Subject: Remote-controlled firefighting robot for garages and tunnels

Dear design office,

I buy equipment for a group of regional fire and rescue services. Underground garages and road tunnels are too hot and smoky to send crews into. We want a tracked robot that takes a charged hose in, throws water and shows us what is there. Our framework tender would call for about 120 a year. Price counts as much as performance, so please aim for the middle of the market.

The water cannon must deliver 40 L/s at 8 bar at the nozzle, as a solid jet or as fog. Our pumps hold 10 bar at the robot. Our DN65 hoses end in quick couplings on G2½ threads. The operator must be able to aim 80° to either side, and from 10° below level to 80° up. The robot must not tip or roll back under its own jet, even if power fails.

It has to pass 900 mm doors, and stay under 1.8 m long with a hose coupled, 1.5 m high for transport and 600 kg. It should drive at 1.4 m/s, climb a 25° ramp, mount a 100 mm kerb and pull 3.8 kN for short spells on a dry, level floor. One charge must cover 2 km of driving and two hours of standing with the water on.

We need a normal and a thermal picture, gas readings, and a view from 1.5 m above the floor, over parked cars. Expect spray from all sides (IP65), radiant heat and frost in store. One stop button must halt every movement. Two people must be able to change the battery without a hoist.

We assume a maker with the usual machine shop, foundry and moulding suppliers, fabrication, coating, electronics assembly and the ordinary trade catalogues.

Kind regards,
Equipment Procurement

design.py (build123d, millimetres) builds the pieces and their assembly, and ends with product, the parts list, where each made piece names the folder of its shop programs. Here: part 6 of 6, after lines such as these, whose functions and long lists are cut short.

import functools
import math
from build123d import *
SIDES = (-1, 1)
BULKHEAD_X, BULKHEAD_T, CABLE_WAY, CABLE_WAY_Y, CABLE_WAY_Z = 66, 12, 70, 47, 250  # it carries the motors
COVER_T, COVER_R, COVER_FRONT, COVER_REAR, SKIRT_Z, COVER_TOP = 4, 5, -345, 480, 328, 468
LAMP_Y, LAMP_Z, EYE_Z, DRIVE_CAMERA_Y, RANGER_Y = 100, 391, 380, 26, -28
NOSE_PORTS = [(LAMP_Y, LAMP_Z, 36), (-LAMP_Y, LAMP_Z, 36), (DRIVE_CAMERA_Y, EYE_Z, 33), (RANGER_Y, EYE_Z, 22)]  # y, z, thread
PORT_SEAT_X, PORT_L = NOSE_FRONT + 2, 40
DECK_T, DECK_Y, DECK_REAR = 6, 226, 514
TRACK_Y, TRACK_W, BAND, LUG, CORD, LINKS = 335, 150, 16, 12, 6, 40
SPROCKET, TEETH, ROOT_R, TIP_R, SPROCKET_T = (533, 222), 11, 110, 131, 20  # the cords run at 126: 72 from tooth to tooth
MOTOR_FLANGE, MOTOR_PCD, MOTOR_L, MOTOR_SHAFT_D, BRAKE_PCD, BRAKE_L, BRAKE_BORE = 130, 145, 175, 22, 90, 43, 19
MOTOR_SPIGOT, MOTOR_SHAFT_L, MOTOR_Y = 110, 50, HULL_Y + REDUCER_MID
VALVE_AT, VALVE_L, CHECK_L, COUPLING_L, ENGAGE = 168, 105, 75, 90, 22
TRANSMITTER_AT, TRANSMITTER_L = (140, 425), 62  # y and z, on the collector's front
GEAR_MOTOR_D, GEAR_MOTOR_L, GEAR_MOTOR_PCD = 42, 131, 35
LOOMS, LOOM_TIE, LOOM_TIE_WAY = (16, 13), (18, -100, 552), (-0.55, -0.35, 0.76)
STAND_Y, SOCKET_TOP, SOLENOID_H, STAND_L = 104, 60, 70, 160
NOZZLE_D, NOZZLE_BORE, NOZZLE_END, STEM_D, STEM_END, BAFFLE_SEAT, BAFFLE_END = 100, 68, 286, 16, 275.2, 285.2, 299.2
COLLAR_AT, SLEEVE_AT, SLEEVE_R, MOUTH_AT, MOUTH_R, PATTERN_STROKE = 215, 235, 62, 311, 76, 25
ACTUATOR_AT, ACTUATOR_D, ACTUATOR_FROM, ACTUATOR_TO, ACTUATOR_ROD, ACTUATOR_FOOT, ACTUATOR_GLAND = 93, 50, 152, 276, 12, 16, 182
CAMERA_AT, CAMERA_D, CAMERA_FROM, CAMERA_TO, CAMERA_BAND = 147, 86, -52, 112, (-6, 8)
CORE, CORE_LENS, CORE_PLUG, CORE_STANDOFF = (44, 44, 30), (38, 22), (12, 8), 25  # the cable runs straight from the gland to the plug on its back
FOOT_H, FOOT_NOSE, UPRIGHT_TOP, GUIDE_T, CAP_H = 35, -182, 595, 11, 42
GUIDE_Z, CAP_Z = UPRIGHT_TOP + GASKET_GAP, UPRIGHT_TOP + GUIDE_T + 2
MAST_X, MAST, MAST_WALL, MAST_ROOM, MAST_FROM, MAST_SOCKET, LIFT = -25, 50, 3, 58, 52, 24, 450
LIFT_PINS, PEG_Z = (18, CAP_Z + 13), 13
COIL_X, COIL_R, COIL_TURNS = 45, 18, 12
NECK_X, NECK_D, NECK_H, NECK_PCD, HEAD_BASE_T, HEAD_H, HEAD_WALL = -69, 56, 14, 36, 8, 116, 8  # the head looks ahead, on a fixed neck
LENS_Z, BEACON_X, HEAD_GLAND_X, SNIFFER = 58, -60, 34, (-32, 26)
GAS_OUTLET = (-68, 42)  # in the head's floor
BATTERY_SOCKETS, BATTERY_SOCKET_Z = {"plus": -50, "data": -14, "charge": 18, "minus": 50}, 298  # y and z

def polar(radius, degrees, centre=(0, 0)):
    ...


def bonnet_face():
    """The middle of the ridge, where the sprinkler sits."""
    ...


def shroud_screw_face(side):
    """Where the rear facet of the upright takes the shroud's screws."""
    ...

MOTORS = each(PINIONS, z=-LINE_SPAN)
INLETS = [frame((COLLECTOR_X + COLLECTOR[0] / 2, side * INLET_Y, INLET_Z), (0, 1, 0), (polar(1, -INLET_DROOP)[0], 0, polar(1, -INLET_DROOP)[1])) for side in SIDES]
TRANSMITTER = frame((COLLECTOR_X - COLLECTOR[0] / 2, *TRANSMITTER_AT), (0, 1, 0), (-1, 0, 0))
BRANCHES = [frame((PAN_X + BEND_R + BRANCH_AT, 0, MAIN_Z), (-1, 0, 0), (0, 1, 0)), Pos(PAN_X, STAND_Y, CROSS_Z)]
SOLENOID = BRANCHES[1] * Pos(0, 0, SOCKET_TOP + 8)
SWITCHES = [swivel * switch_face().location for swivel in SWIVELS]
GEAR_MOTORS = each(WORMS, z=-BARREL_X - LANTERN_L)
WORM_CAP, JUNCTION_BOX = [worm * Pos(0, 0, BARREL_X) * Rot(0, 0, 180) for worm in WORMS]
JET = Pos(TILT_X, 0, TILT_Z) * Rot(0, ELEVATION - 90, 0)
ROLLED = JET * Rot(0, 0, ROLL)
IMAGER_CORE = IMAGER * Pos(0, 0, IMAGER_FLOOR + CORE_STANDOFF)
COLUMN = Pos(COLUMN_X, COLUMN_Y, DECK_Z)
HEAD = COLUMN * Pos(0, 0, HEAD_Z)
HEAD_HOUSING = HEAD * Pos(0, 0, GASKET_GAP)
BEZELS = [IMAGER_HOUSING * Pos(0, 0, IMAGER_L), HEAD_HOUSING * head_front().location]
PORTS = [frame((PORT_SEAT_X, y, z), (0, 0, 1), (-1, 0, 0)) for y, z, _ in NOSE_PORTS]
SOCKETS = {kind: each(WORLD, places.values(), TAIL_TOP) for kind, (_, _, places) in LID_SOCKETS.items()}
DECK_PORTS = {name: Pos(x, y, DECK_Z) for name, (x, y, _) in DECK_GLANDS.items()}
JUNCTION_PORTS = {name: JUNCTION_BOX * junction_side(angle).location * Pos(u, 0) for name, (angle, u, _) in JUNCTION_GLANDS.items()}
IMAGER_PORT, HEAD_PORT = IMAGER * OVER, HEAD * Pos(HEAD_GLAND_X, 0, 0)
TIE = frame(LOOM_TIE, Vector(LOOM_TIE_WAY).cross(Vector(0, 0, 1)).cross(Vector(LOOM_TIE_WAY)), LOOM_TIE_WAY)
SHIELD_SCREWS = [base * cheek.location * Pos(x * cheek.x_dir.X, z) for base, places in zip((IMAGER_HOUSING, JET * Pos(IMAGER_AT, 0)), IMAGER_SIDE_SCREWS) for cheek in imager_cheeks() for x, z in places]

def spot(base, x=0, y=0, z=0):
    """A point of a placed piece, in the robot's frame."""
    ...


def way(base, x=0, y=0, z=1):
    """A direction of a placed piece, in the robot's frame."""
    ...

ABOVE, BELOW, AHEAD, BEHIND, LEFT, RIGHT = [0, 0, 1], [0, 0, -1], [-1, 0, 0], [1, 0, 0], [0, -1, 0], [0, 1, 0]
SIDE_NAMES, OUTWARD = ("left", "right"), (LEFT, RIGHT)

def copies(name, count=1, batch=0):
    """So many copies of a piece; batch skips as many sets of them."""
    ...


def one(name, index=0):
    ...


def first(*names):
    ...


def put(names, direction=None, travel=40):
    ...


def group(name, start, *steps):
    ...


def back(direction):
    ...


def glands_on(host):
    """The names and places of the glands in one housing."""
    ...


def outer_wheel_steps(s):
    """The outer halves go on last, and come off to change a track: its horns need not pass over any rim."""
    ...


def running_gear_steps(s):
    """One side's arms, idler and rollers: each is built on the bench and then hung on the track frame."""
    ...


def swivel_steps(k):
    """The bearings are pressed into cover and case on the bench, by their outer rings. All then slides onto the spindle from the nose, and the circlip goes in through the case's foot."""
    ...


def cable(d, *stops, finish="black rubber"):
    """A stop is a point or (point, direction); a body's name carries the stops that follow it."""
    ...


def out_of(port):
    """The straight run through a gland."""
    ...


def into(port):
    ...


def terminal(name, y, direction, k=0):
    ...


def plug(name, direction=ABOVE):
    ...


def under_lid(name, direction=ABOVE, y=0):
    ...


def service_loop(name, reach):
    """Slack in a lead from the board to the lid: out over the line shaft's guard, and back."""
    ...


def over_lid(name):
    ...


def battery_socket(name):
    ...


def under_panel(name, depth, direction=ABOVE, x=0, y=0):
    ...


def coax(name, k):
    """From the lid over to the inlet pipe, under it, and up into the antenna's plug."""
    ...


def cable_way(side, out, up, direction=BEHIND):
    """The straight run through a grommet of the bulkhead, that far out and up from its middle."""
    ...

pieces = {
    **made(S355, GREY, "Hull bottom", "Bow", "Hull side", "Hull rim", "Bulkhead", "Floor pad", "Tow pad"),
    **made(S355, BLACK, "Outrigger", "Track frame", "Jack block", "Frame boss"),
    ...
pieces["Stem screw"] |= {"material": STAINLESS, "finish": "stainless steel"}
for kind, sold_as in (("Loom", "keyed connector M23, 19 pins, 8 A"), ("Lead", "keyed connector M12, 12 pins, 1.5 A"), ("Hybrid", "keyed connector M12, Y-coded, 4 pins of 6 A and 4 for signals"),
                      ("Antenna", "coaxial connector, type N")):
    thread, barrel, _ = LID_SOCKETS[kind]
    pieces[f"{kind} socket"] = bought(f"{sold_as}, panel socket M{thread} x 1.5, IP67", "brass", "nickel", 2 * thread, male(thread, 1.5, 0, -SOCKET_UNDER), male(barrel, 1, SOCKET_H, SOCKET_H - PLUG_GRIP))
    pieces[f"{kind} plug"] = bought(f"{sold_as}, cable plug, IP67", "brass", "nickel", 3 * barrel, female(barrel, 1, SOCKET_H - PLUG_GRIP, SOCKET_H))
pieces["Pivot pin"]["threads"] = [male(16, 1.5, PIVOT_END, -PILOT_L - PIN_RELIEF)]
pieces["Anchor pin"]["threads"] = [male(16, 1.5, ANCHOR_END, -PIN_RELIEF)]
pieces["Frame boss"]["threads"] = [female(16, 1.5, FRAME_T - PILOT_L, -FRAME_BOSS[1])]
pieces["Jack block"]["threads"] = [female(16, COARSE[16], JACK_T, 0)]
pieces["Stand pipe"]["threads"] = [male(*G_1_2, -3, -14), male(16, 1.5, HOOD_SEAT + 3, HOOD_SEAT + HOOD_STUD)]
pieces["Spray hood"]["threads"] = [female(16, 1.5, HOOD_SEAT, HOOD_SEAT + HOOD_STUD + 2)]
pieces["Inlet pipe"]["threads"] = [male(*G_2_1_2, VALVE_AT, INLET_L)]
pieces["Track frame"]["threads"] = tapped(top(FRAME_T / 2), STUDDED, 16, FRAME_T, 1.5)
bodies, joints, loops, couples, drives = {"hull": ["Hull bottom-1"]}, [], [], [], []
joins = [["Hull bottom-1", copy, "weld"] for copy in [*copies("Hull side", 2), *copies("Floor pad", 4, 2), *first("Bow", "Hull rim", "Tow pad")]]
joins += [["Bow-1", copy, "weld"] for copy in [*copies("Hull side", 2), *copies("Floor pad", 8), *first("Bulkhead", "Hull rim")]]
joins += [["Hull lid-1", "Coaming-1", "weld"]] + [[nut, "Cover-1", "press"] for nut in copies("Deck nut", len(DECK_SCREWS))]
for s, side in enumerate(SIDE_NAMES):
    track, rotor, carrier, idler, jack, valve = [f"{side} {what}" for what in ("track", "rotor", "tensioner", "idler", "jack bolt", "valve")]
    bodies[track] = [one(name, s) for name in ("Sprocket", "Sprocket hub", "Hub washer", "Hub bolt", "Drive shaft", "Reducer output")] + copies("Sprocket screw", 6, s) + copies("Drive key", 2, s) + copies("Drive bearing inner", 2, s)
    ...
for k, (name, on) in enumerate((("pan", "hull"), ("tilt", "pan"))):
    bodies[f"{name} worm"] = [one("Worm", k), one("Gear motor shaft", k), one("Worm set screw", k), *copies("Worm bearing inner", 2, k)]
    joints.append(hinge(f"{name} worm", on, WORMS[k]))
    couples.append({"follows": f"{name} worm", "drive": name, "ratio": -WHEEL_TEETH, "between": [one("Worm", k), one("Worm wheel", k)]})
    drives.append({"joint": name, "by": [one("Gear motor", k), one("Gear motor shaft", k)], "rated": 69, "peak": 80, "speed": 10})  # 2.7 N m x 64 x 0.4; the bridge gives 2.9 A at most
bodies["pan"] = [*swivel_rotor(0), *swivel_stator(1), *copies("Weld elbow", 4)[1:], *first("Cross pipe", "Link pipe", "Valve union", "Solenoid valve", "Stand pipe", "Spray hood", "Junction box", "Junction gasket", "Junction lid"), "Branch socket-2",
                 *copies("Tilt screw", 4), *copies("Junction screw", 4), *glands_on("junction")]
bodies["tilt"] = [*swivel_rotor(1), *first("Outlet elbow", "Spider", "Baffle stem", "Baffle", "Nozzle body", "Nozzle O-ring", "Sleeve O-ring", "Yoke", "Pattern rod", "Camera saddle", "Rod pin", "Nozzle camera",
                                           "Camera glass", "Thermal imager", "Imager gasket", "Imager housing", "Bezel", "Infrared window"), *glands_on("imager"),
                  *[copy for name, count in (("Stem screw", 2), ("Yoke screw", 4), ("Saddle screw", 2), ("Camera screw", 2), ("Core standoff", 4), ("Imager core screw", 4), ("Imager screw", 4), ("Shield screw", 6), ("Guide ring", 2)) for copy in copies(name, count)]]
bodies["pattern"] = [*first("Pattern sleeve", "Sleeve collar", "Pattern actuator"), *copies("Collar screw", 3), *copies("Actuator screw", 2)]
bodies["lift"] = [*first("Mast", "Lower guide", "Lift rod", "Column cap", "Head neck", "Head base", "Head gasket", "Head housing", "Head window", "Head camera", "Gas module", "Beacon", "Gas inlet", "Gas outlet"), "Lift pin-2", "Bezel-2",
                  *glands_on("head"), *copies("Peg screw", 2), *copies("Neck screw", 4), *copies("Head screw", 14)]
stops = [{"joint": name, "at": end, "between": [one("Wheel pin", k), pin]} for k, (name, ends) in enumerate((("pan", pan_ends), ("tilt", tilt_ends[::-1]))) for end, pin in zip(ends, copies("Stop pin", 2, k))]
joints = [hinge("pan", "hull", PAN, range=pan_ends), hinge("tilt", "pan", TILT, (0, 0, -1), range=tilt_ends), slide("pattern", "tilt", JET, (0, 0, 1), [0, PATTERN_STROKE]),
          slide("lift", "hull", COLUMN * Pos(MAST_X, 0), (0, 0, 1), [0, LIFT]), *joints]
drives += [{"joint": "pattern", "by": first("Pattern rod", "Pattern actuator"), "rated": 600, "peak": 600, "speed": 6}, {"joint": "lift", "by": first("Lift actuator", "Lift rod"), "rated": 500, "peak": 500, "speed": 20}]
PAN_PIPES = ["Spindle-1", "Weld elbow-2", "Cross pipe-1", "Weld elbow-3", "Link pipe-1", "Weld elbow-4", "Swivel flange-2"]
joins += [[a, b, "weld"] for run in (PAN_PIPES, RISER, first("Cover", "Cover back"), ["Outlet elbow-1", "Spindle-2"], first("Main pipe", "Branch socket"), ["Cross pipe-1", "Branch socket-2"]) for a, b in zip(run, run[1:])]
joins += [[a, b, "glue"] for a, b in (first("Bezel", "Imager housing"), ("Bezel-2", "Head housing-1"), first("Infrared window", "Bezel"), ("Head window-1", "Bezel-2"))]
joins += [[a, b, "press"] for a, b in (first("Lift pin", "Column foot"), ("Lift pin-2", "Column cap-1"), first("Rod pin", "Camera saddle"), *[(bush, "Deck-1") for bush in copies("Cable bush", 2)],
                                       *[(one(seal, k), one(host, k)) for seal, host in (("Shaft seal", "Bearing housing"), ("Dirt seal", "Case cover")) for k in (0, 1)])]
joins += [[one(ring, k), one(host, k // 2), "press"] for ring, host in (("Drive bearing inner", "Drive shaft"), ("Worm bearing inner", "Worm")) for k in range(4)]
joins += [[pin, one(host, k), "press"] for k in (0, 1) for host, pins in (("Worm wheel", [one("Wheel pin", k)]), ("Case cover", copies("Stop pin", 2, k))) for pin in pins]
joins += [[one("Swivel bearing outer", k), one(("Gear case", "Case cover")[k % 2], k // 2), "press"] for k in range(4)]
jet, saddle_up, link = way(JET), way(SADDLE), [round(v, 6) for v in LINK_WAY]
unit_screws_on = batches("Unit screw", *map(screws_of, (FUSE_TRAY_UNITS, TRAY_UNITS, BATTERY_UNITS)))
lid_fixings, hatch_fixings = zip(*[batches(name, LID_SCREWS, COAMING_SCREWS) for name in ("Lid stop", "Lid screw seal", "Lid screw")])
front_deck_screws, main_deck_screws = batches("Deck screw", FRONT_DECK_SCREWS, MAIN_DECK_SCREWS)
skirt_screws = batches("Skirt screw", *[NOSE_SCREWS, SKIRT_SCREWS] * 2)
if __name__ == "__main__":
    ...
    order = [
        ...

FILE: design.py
        *[put([one("Inlet valve", s), one("Valve ball", s)], way(INLETS[s])) for s in (0, 1)], put(copies("Check valve", 2), way(INLETS[0])), put(first("Hose coupling", "Hose tail"), way(INLETS[0])), put("Spare coupling-1", way(INLETS[1])),
        put(copies("Skirt shim", 2), BELOW, 30), *[put(names, out, 150) for names, out in zip(skirt_screws[1::2], OUTWARD)],
        group("column", "Column foot-1", put(first("Lift actuator", "Lift rod"), ABOVE), put("Lift pin-1", LEFT, 70), put("Upright-1", ABOVE, 620)),

        group("deck", "Deck-1", put("@column", ABOVE), put([*copies("Column screw", 4), *copies("Cable bush", 2)], BELOW, 60),
              group("mast", "Mast-1", put("Lower guide-1", BELOW), *[put(one("Peg screw", s), OUTWARD[s]) for s in (0, 1)]), put("@mast", ABOVE, 620), put("Mast wiper-1", ABOVE, 70), put("Upper guide-1", ABOVE, 70),
              put(copies("Guide screw", 4), ABOVE),
              *[step for s, name in enumerate(("Left shroud", "Right shroud")) for step in (put(one(name), OUTWARD[s]), put(copies("Shroud screw", 4, s), way(shroud_screw_face(SIDES[s]).location)))],
              put([*first("Command antenna", "Video antenna"), *glands_on("deck")], ABOVE), put(copies("Antenna nut", 2), BELOW), put(copies("Antenna plug", 2, 1), BELOW)),
        put("@deck", ABOVE, 70), put(main_deck_screws, ABOVE),
        put([copy for kind in ("Loom", "Lead", "Hybrid") for copy in copies(f"{kind} plug", len(SOCKETS[kind]))], ABOVE, 160), put("Plug hatch-1", ABOVE), put(copies("Hatch screw", 4), ABOVE),
        {"put": copies("Antenna plug", 2), "path": [[0, 0, 40], [60, 0, 0], [0, 0, 200]]},
        group("head bezel", "Bezel-2", put("Head window-1", BEHIND)), group("head housing", "Head housing-1", put(["@head bezel"], AHEAD), put("Gas inlet-1", AHEAD), put("Beacon-1", ABOVE)),
        group("head", "Head base-1", put([*first("Head camera", "Gas module"), *glands_on("head")], ABOVE), put([*copies("Head screw", 4), "Gas outlet-1"], BELOW), put("Head gasket-1", ABOVE, 120),
              put("@head housing", ABOVE, 120), put(copies("Head screw", 14)[4:], BELOW), put("Head neck-1", BELOW), put("Column cap-1", BELOW), put(copies("Neck screw", 4), BELOW, 70)),
        put("@head", ABOVE, 50), put("Lift pin-2", LEFT, 80),
        group("pan", "Spindle-1", *[put(copy, direction) for copy, direction in zip(PAN_PIPES[1:], (ABOVE, RIGHT, RIGHT, link, link, LEFT))], put("Branch socket-2", ABOVE), *swivel_steps(0), put("Worm plug-1", way(WORM_CAP), 20)),
        group("pan base", "Pan base-1", {"put": ["Swivel O-ring-1"], "in_place": "opened"}), put("@pan base", ABOVE), put("@pan", ABOVE), put(copies("Pan screw", 4), ABOVE, 120),
        group("tilt", "Spindle-2", put("Outlet elbow-1", LEFT), *swivel_steps(1), *[put(name, way(JUNCTION_BOX)) for name in ("Junction gasket-1", "Junction lid-1", copies("Junction screw", 4))],
              *[put(gland, way(port), 15) for gland, port in glands_on("junction").items()]),
        put("@tilt", LEFT, 20), put(copies("Tilt screw", 4), LEFT, 100), *[put(name, ABOVE) for name in first("Valve union", "Solenoid valve", "Stand pipe", "Spray hood")],
        group("stem", "Baffle stem-1", put("Spider-1", back(jet)), put("Stem screw-1", back(jet))), put("@stem", jet),
        group("nozzle", "Nozzle body-1", {"put": ["Nozzle O-ring-1"], "in_place": "opened"}), put("@nozzle", jet, 200),
        group("imager bezel", "Bezel-1", put("Infrared window-1", back(jet))),
        group("core", "Thermal imager-1", put(copies("Core standoff", 4), back(jet))),
        group("yoke", "Yoke-1", put("@core", jet), put([*copies("Imager core screw", 4), *glands_on("imager")], back(jet)), put("Imager gasket-1", jet, 60), put("Imager housing-1", jet, 60),
              put(copies("Imager screw", 4), back(jet), 60), put("@imager bezel", jet), *[put(screw, way(place), 15) for screw, place in zip(copies("Shield screw", 6), SHIELD_SCREWS)]),
        put("@yoke", jet, 200), put(copies("Yoke screw", 4), jet, 60), {"put": ["Sleeve O-ring-1", *copies("Guide ring", 2)], "in_place": "opened"},
        group("camera", first("Nozzle camera", "Camera glass"), put("Camera saddle-1", back(saddle_up)), put(copies("Camera screw", 2), back(saddle_up))), put("@camera", saddle_up), put(copies("Saddle screw", 2), saddle_up, 50),
        group("sleeve", "Pattern sleeve-1", put("Sleeve collar-1", back(jet), 100), put(copies("Collar screw", 3), back(jet), 100), put(first("Pattern actuator", "Pattern rod"), way(ROLLED, 1, 0, 0)), put(copies("Actuator screw", 2), back(jet))),
        put("@sleeve", jet, 180), put("Rod pin-1", saddle_up), put("Baffle-1", jet), put("Stem screw-2", jet),
        group("battery", "Battery-1", put("Main fuse-1", ABOVE, 90), put(unit_screws_on[2], ABOVE, 90)), *[{"put": names, "path": [[0, 0, 185], [-30, 0, 0], [0, 0, 25], [-400, 0, 0]]} for names in (["@battery"], copies("Battery screw", 4))],
        {"put": ["Hatch gasket-1"], "path": [[0, 0, 45], [-400, 0, 0]]}, put(hatch_fixings[0], ABOVE),
        group("hatch", "Battery hatch-1", put(first("Breather", "Burst vent"), ABOVE)), {"put": ["@hatch"], "path": [[0, 0, 45], [-400, 0, 0]]}, *[put(names, ABOVE) for names in hatch_fixings[1:]],
        {"put": ["Front deck-1"], "path": [[0, 0, 8], [-260, 0, 0]]}, put(front_deck_screws, ABOVE),
        group("nose", "Nose-1", put([*copies("Head lamp", 2), *first("Driving camera", "Range sensor")], AHEAD, 50), put("Bonnet sprinkler-1", way(bonnet_face().location))), put("@nose", ABOVE, 100),
        *[put(names, out, 150) for names, out in zip(skirt_screws[::2], OUTWARD)],
        *running_gear_steps(0), *running_gear_steps(1),
        {"put": copies("Track", 2), "in_place": "wound"},  # with its idler drawn back, each track is hooked over the sprocket and slid on from the side
        *outer_wheel_steps(0), *outer_wheel_steps(1), {"put": ["Loom tie-1"], "in_place": "tied"},
    ]

    # 48 V, 185 A peak: battery, 200 A fuse, isolator, contactor and both motor drivers; 25 mm2 cores.
    # 48 V, 8 A: from the isolator through a 15 A fuse beside it to the converter, so that the board wakes with the isolator and then closes the contactor; 2.5 mm2 cores.
    # 55 V, 20 A: from the charging socket through a 30 A fuse beside it, and a diode beside the battery, which keeps lead and pins dead; 4 mm2 cores.
    # 24 V, 15 A: converter to the control board, which drives pan, tilt, pattern and lift (3 A each), both brakes (1 A each), the contactor's coil, the valve and the lamps.
    # 12 V, from two step-downs on the board: 1 A for the radio and the controller's 3.3 V, and 2 A for four cameras, gas module and beacon. Each branch that leaves the hull has a resetting fuse.
    # Brakes, contactor and stop relay draw 2.3 A inside the hull, through a slow 5 A fuse, which heat does not trip.
    # Each track motor has a phase cable and an encoder cable to its driver; drivers, battery and radio share a CAN bus that never leaves the hull. The gas module has a second bus to itself.
    # The pressure transmitter's 4 to 20 mA go to the board, which also carries a tilt sensor. From these and from pan and tilt the controller works out how far the jet tips the robot.
    # Past three quarters of what the weight holds, it warns the operator, draws the sleeve back to fog, which halves the reaction, and raises the nozzle.
    # It allows a solid jet only at a standstill: the tracks stay still until the sleeve is back at fog.
    # The stop button's first contact opens the 24 V of the contactor's coil and the brakes; its second drops the stop relay, which feeds the four bridges. So all six drives lose their power.
    # Pan and lift motors pass the lid on the 6 A pins of hybrid M12 connectors (IEC 61076-2-113), the pan encoder on the signal pins.
    # The monitor's loom carries tilt motor, encoder, home switch, pattern actuator and valve; the second loom, the nozzle's two cameras.
    # The cameras' video and the zoom's commands go by screened Ethernet pairs from the lid's sockets straight to the radio, and never cross the board.
    # Both looms are fast only in their glands, and slide round the pan elbow: they are 540 or more long from gland to gland, and the far end of the pan takes 460.
    RED, BLUE = "red rubber", "blue rubber"
    motor_box = [spot(motor, 0, 64, -115) for motor in MOTORS]
    tied = [(spot(TIE, x), way(TIE)) for x in (-LOOMS[1] / 2, LOOMS[0] / 2)]
    cables = [
        cable(10, battery_socket("plus"), ((-241, -54, BATTERY_SOCKET_Z), BEHIND), terminal("Main fuse", -6, BELOW), finish=RED),
        cable(10, terminal("Main fuse", 6, ABOVE), ((-176, -40, 300), BEHIND), ((-40, -22, 272), BEHIND), *cable_way(-1, -18, 14), ((260, -10, 246), BEHIND), ((486, -5, 228), BEHIND),
              under_panel("isolator", 45, ABOVE, -3, -5), finish=RED),
        cable(10, under_panel("isolator", 45, BELOW, 3, 6), ((490, 7, 228), AHEAD), ((250, 2, 240), AHEAD), *cable_way(-1, -20, 0, AHEAD), ((20, -30, 262), AHEAD), terminal("Contactor", 18, BELOW), finish=RED),
        cable(10, terminal("Contactor", -18, ABOVE), ((22, -58, 262), BEHIND), *cable_way(-1, 2, 6), terminal("Motor driver", 6, BELOW), finish=RED),
        cable(10, terminal("Contactor", -6, ABOVE), ((4, -12, 286), RIGHT), *cable_way(1, -20, 10), terminal("Motor driver", -26, BELOW, 1), finish=RED),
        cable(10, battery_socket("minus"), ((-150, 52, 286), (1, 0, -0.2)), *cable_way(1, 7, 0), terminal("Motor driver", 2, BELOW, 1)),
        cable(10, terminal("Motor driver", -12, ABOVE, 1), ((180, 3, 245), LEFT), terminal("Motor driver", 18, BELOW)),
        cable(4, under_panel("isolator", 45, BELOW, 6, -3), ((542, -26, 248), LEFT), under_panel("control fuse", 45, ABOVE, 0, 5), finish=RED),
        cable(4, under_panel("control fuse", 45, BELOW, 0, -5), ((510, -56, 226), AHEAD), ((400, -22, 250), AHEAD), ((200, -36, 244), AHEAD), *cable_way(-1, -6, -8, AHEAD), ((24, -12, 236), (-0.7, 0.7, 0)),
              terminal("Converter", -30, BELOW), finish=RED),
        cable(4, terminal("Converter", 38, ABOVE), *cable_way(1, 12, -20), terminal("Motor driver", 10, BELOW, 1)),
        cable(7, terminal("Converter", 4, ABOVE), *cable_way(1, -10, -20), ((200, 14, 226), BEHIND), ((240, 14, 220), BEHIND), plug("supply", BELOW)),
        cable(8, battery_socket("charge"), ((-150, 17, 268), (1, 0, -0.6)), terminal("Charging diode", -6, BELOW)),
        cable(8, terminal("Charging diode", 5, ABOVE), ((-40, 36, 262), BEHIND), *cable_way(1, -6, 20), ((300, 44, 262), BEHIND), ((510, 52, 240), BEHIND), under_panel("charging fuse", 45, ABOVE, -5)),
        *[cable(4, under_panel("charging fuse", 45, BELOW, 5, y), ((570, 54 + y, 254), BEHIND), under_panel("charger", 35, ABOVE, 0, y)) for y in (-4, 4)],
        cable(5, battery_socket("data"), ((-150, -20, 268), (1, -0.2, -0.4)), ((-70, -72, 246), (1, -0.4, 0)), ((10, -84, 240), BEHIND), *cable_way(-1, 12, -16), terminal("Motor driver", -6, BELOW)),
        cable(5, plug("drivers"), ((280, 20, 222), AHEAD), ((215, 14, 236), AHEAD), terminal("Motor driver", -38, BELOW, 1)),
        cable(5, terminal("Motor driver", -42, ABOVE, 1), ((180, -6, 224), LEFT), terminal("Motor driver", 30, BELOW)),
        cable(5, plug("contactor"), ((280, -6, 214), AHEAD), ((150, -36, 224), AHEAD), *cable_way(-1, -6, -20, AHEAD), ((14, -46, 252), AHEAD), terminal("Contactor", 2, BELOW)),
        cable(7, plug("relay"), ((284, -56, 226), (0.4, -0.9, 0)), terminal("Stop relay", 4, BELOW)),
        cable(4, plug("relay coil"), ((284, -30, 238), (0.2, -1, 0)), terminal("Stop relay", -8, BELOW)),
        cable(5, plug("stop"), ((484, 46, 204), RIGHT), ((535, 76, 204), BEHIND), ((580, 40, 218), LEFT), under_panel("stop", 55)),
        cable(5, plug("radio"), ((494, -20, 210), BEHIND), terminal("Radio", -16, BELOW)),
        *[run for s, side in enumerate(SIDES) for run in (
            cable(12, ((motor_box[s][0] + 8, side * (MOTOR_Y - 28), motor_box[s][2]), OUTWARD[1 - s]), *cable_way(side, 19, 14), terminal("Motor driver", side * 34, BELOW, s)),
            cable(6, ((motor_box[s][0] - 16, side * (MOTOR_Y - 28), motor_box[s][2]), OUTWARD[1 - s]), *cable_way(side, 6, 25), terminal("Motor driver", side * 20, BELOW, s)),
            cable(5, plug(f"{SIDE_NAMES[s]} brake"), ((240, side * 70 if s else -20, 250), (-0.7, side * 0.7, 0)), ((170, side * 100, 246), AHEAD), *cable_way(side, 26, -4, AHEAD), ((-90, side * 84, 228), AHEAD),
                  ((BULKHEAD_X - MOTOR_L - 28, side * (MOTOR_Y - 51.5), SPROCKET[1]), OUTWARD[s])))],
        *[cable(d, plug(name), *service_loop(name, reach), under_lid(name, y=-3 * (name in ("head", "nose", "cameras"))))
          for name, d, reach in (("monitor", 9, 162), ("cameras", 4, 184), ("lift", 5, 156), ("head", 5, 172), ("nose", 5, 184), ("pan motor", 6, 158), ("pan switch", 4, 150), ("pressure", 4, 168))],
        *[cable(5, under_lid(name, BELOW, 3), ((under_lid(name)[0][0] - back_by, y, 280), RIGHT if under_lid(name)[0][1] < 0 else LEFT), ((450, y, 236), BEHIND), terminal("Radio", y, BELOW), finish=BLUE)
          for name, y, back_by in (("cameras", -26, 30), ("cameras", -6, 40), ("head", 14, 30), ("nose", 36, 30))],
        *[cable(5, terminal("Radio", side * 44, ABOVE), ((480, side * 66, 220), AHEAD), ((405, side * 66, 250), ABOVE), ((470, side * 40, 280), BEHIND), under_lid(name)) for name, side in zip(("command", "video"), SIDES)],
        coax("command", 0), coax("video", 1),
        cable(4, over_lid("pressure"), ((316, 92, 436), AHEAD), ((292, 116, 432), RIGHT), (spot(TRANSMITTER, 0, 0, TRANSMITTER_L), BEHIND)),
        cable(8, over_lid("nose"), ((170, 112, 410), AHEAD), ((-60, 128, 400), AHEAD), ((-330, 100, LAMP_Z), AHEAD), (spot(PORTS[0], 0, 0, -PORT_L), AHEAD)),
        *[cable(5, (spot(PORTS[a], 0, 0, -PORT_L), BEHIND), (PORT_SEAT_X + 72, (NOSE_PORTS[a][0] + NOSE_PORTS[b][0]) / 2, 385), (spot(PORTS[b], 0, 0, -PORT_L), AHEAD)) for a, b in ((0, 2), (2, 3), (3, 1))],
        cable(7, over_lid("pan motor"), *out_of(DECK_PORTS["pan motor"]), (spot(GEAR_MOTORS[0], 0, 0, -GEAR_MOTOR_L - 12), way(GEAR_MOTORS[0]))),
        cable(4, over_lid("pan switch"), ((235, 84, 430), AHEAD), *out_of(DECK_PORTS["pan switch"]), (120, 62, 536), (spot(SWITCHES[0], 0, 0, 20), way(SWITCHES[0], 0, 0, -1))),
        cable(6, over_lid("lift"), (spot(COLUMN, MAST_X, 0, -DECK_T - COVER_T - 1), ABOVE), (spot(COLUMN, MAST_X, 0, LIFT_PINS[0] - 12), ABOVE)),
        cable(6, over_lid("head"), (352, -150, 410), (392, -190, 422), (spot(COLUMN, COIL_X, 0, -DECK_T - COVER_T - 1), ABOVE), (spot(COLUMN, COIL_X, 0, FOOT_H), ABOVE),
              *[spot(COLUMN, *polar(COIL_R, 90 * k, (COIL_X, 0)), 90 + 9 * k) for k in range(4 * COIL_TURNS)],
              "lift", (spot(COLUMN, HEAD_GLAND_X, 0, CAP_Z), ABOVE), *out_of(HEAD_PORT), spot(HEAD, 26, 0, 74), spot(HEAD, -30, 0, 88), (spot(HEAD, -87, 0, 72), AHEAD)),
        cable(4, "lift", out_of(HEAD_PORT)[1], (spot(HEAD, 14, 3, 50), AHEAD)),
        cable(3, "lift", (spot(HEAD, -38, 10, 55), AHEAD), (spot(HEAD_HOUSING, BEACON_X, 0, HEAD_H - 14), ABOVE)),
        cable(4, "lift", (spot(BEZELS[1], -SNIFFER[0], SNIFFER[1] - LENS_Z, -12), BEHIND), spot(HEAD, -120, -38, 26), spot(HEAD, -75, -36, 26), (spot(HEAD, -38, -20, 26), BEHIND), finish="clear"),  # gas in
        cable(4, "lift", (spot(HEAD, -38, 22, 34), AHEAD), (spot(HEAD, *GAS_OUTLET, 12 - HEAD_BASE_T), BELOW), finish="clear"),  # gas out
        cable(LOOMS[0], over_lid("monitor"), ((182, -88, 420), AHEAD), ((78, -92, 420), AHEAD), *out_of(DECK_PORTS["monitor"]), tied[0], "pan", (-80, -190, 588), (-208, -168, 600), (-232, -30, 600), *into(JUNCTION_PORTS["monitor"])),
        cable(LOOMS[1], over_lid("cameras"), ((218, -68, 420), AHEAD), ((106, -70, 420), AHEAD), *out_of(DECK_PORTS["cameras"]), tied[1], "pan", (-45, -148, 622), (-135, -152, 655), (-190, -112, 624), (-198, -10, 594), *into(JUNCTION_PORTS["cameras"])),
        cable(6, "pan", *out_of(JUNCTION_PORTS["nozzle camera"]), ((-128, 78, 574), (0, -1, 0.3)), (-150, 0, 625), (-160, -70, 680), "tilt", (-98, -75, 770), (spot(ROLLED, CAMERA_AT, 0, CAMERA_FROM - 22), jet)),
        cable(5, "pan", *out_of(JUNCTION_PORTS["pattern"]), (-300, 70, 600), (-262, -40, 622), (-255, -135, 685), "tilt", (-300, -150, 770), "pattern", (-365, -130, 835),
              (spot(ROLLED, ACTUATOR_AT - 6, -42, ACTUATOR_GLAND), way(ROLLED, 0, 1, 0))),
        cable(6, "pan", *out_of(JUNCTION_PORTS["tilt motor"]), (-160, 200, 590), (-115, 150, 600), (-108, 140, 700), (-112, 166, 850), ((-102, 172, 922), way(GEAR_MOTORS[1], 0, 0, -1)), ((-94, 148, 945), LEFT), (spot(GEAR_MOTORS[1], 0, 0, -GEAR_MOTOR_L - 12), way(GEAR_MOTORS[1]))),
        cable(5, "pan", *out_of(JUNCTION_PORTS["valve"]), (-70, 128, 585), (20, 112, 640), (spot(SOLENOID, 104, 0, -6), ABOVE)),
        cable(4, "pan", *out_of(JUNCTION_PORTS["tilt switch"]), (-262, 200, 592), (-305, 160, 575), (-308, 118, 585), (spot(SWITCHES[1], 0, 0, 20), way(SWITCHES[1], 0, 0, -1))),
        cable(6, "pan", *out_of(JUNCTION_PORTS["imager"]), (-330, 142, 620), (-385, 110, 560), "tilt", (-335, 50, 545), (-335, 8, 600), *into(IMAGER_PORT), (spot(IMAGER_CORE, 0, 0, -CORE_PLUG[1]), jet)),
        cable(16, (spot(BRANCHES[0], 34, 0, SOCKET_TOP + 15), AHEAD), (-120, 80, 365), (-350, 10, 358), (spot(bonnet_face().location, 0, 0, -26), way(bonnet_face().location)), finish=BLUE),  # water to the bonnet
    ]

    product = {
        "name": "Tracked firefighting robot with water monitor",
        "yearly": 120,
        "pieces": pieces,
        "bodies": bodies,
        "joins": joins,
        "joints": joints,
        "stops": stops,
        "loops": loops,
        "couples": couples,
        "drives": drives,
        "rolls": {"along": AHEAD, "wheels": [[f"{side} track", one("Sprocket", s)] for s, side in enumerate(SIDE_NAMES)]},  # it rolls on the tracks that these drive
        "tools": [{"on": "Nozzle body-1", "at": spot(JET, 0, 0, MOUTH_AT), "payload_kg": 1.5}],  # the water in the nozzle
        "cables": cables,
        "order": order,
        "carries": [{"on": ["Baffle-1"], "newtons": 1600, "way": back(jet)}, {"on": ["Towing eye-1"], "newtons": 3800, "way": BEHIND}],
        "spec": {
            "size": [None, 2 * TRACK_Y + TRACK_W, None],
            "grams": 503000,
            "volts": 48, "ip": 65,
            "flows": [{"of": "water", "bar": 10, "in": spot(INLETS[0], 0, 0, VALVE_AT + VALVE_L + CHECK_L + COUPLING_L + 100), "out": spot(JET, 21, 0, NOZZLE_END - 22), "open": {"left valve": 0}, "shut": {"left valve": 90}, "bore": 20}],
        },
        "show": [{"move": {"roll": 400}, "seconds": 1.5}, {"move": {"lift": LIFT, "pan": 40}, "seconds": 1.5}, {"move": {"pan": -40, "tilt": -30, "pattern": PATTERN_STROKE}, "seconds": 1.5},
                 {"move": {"pan": 0, "tilt": 25, "pattern": 0}, "seconds": 1.5}],
    }
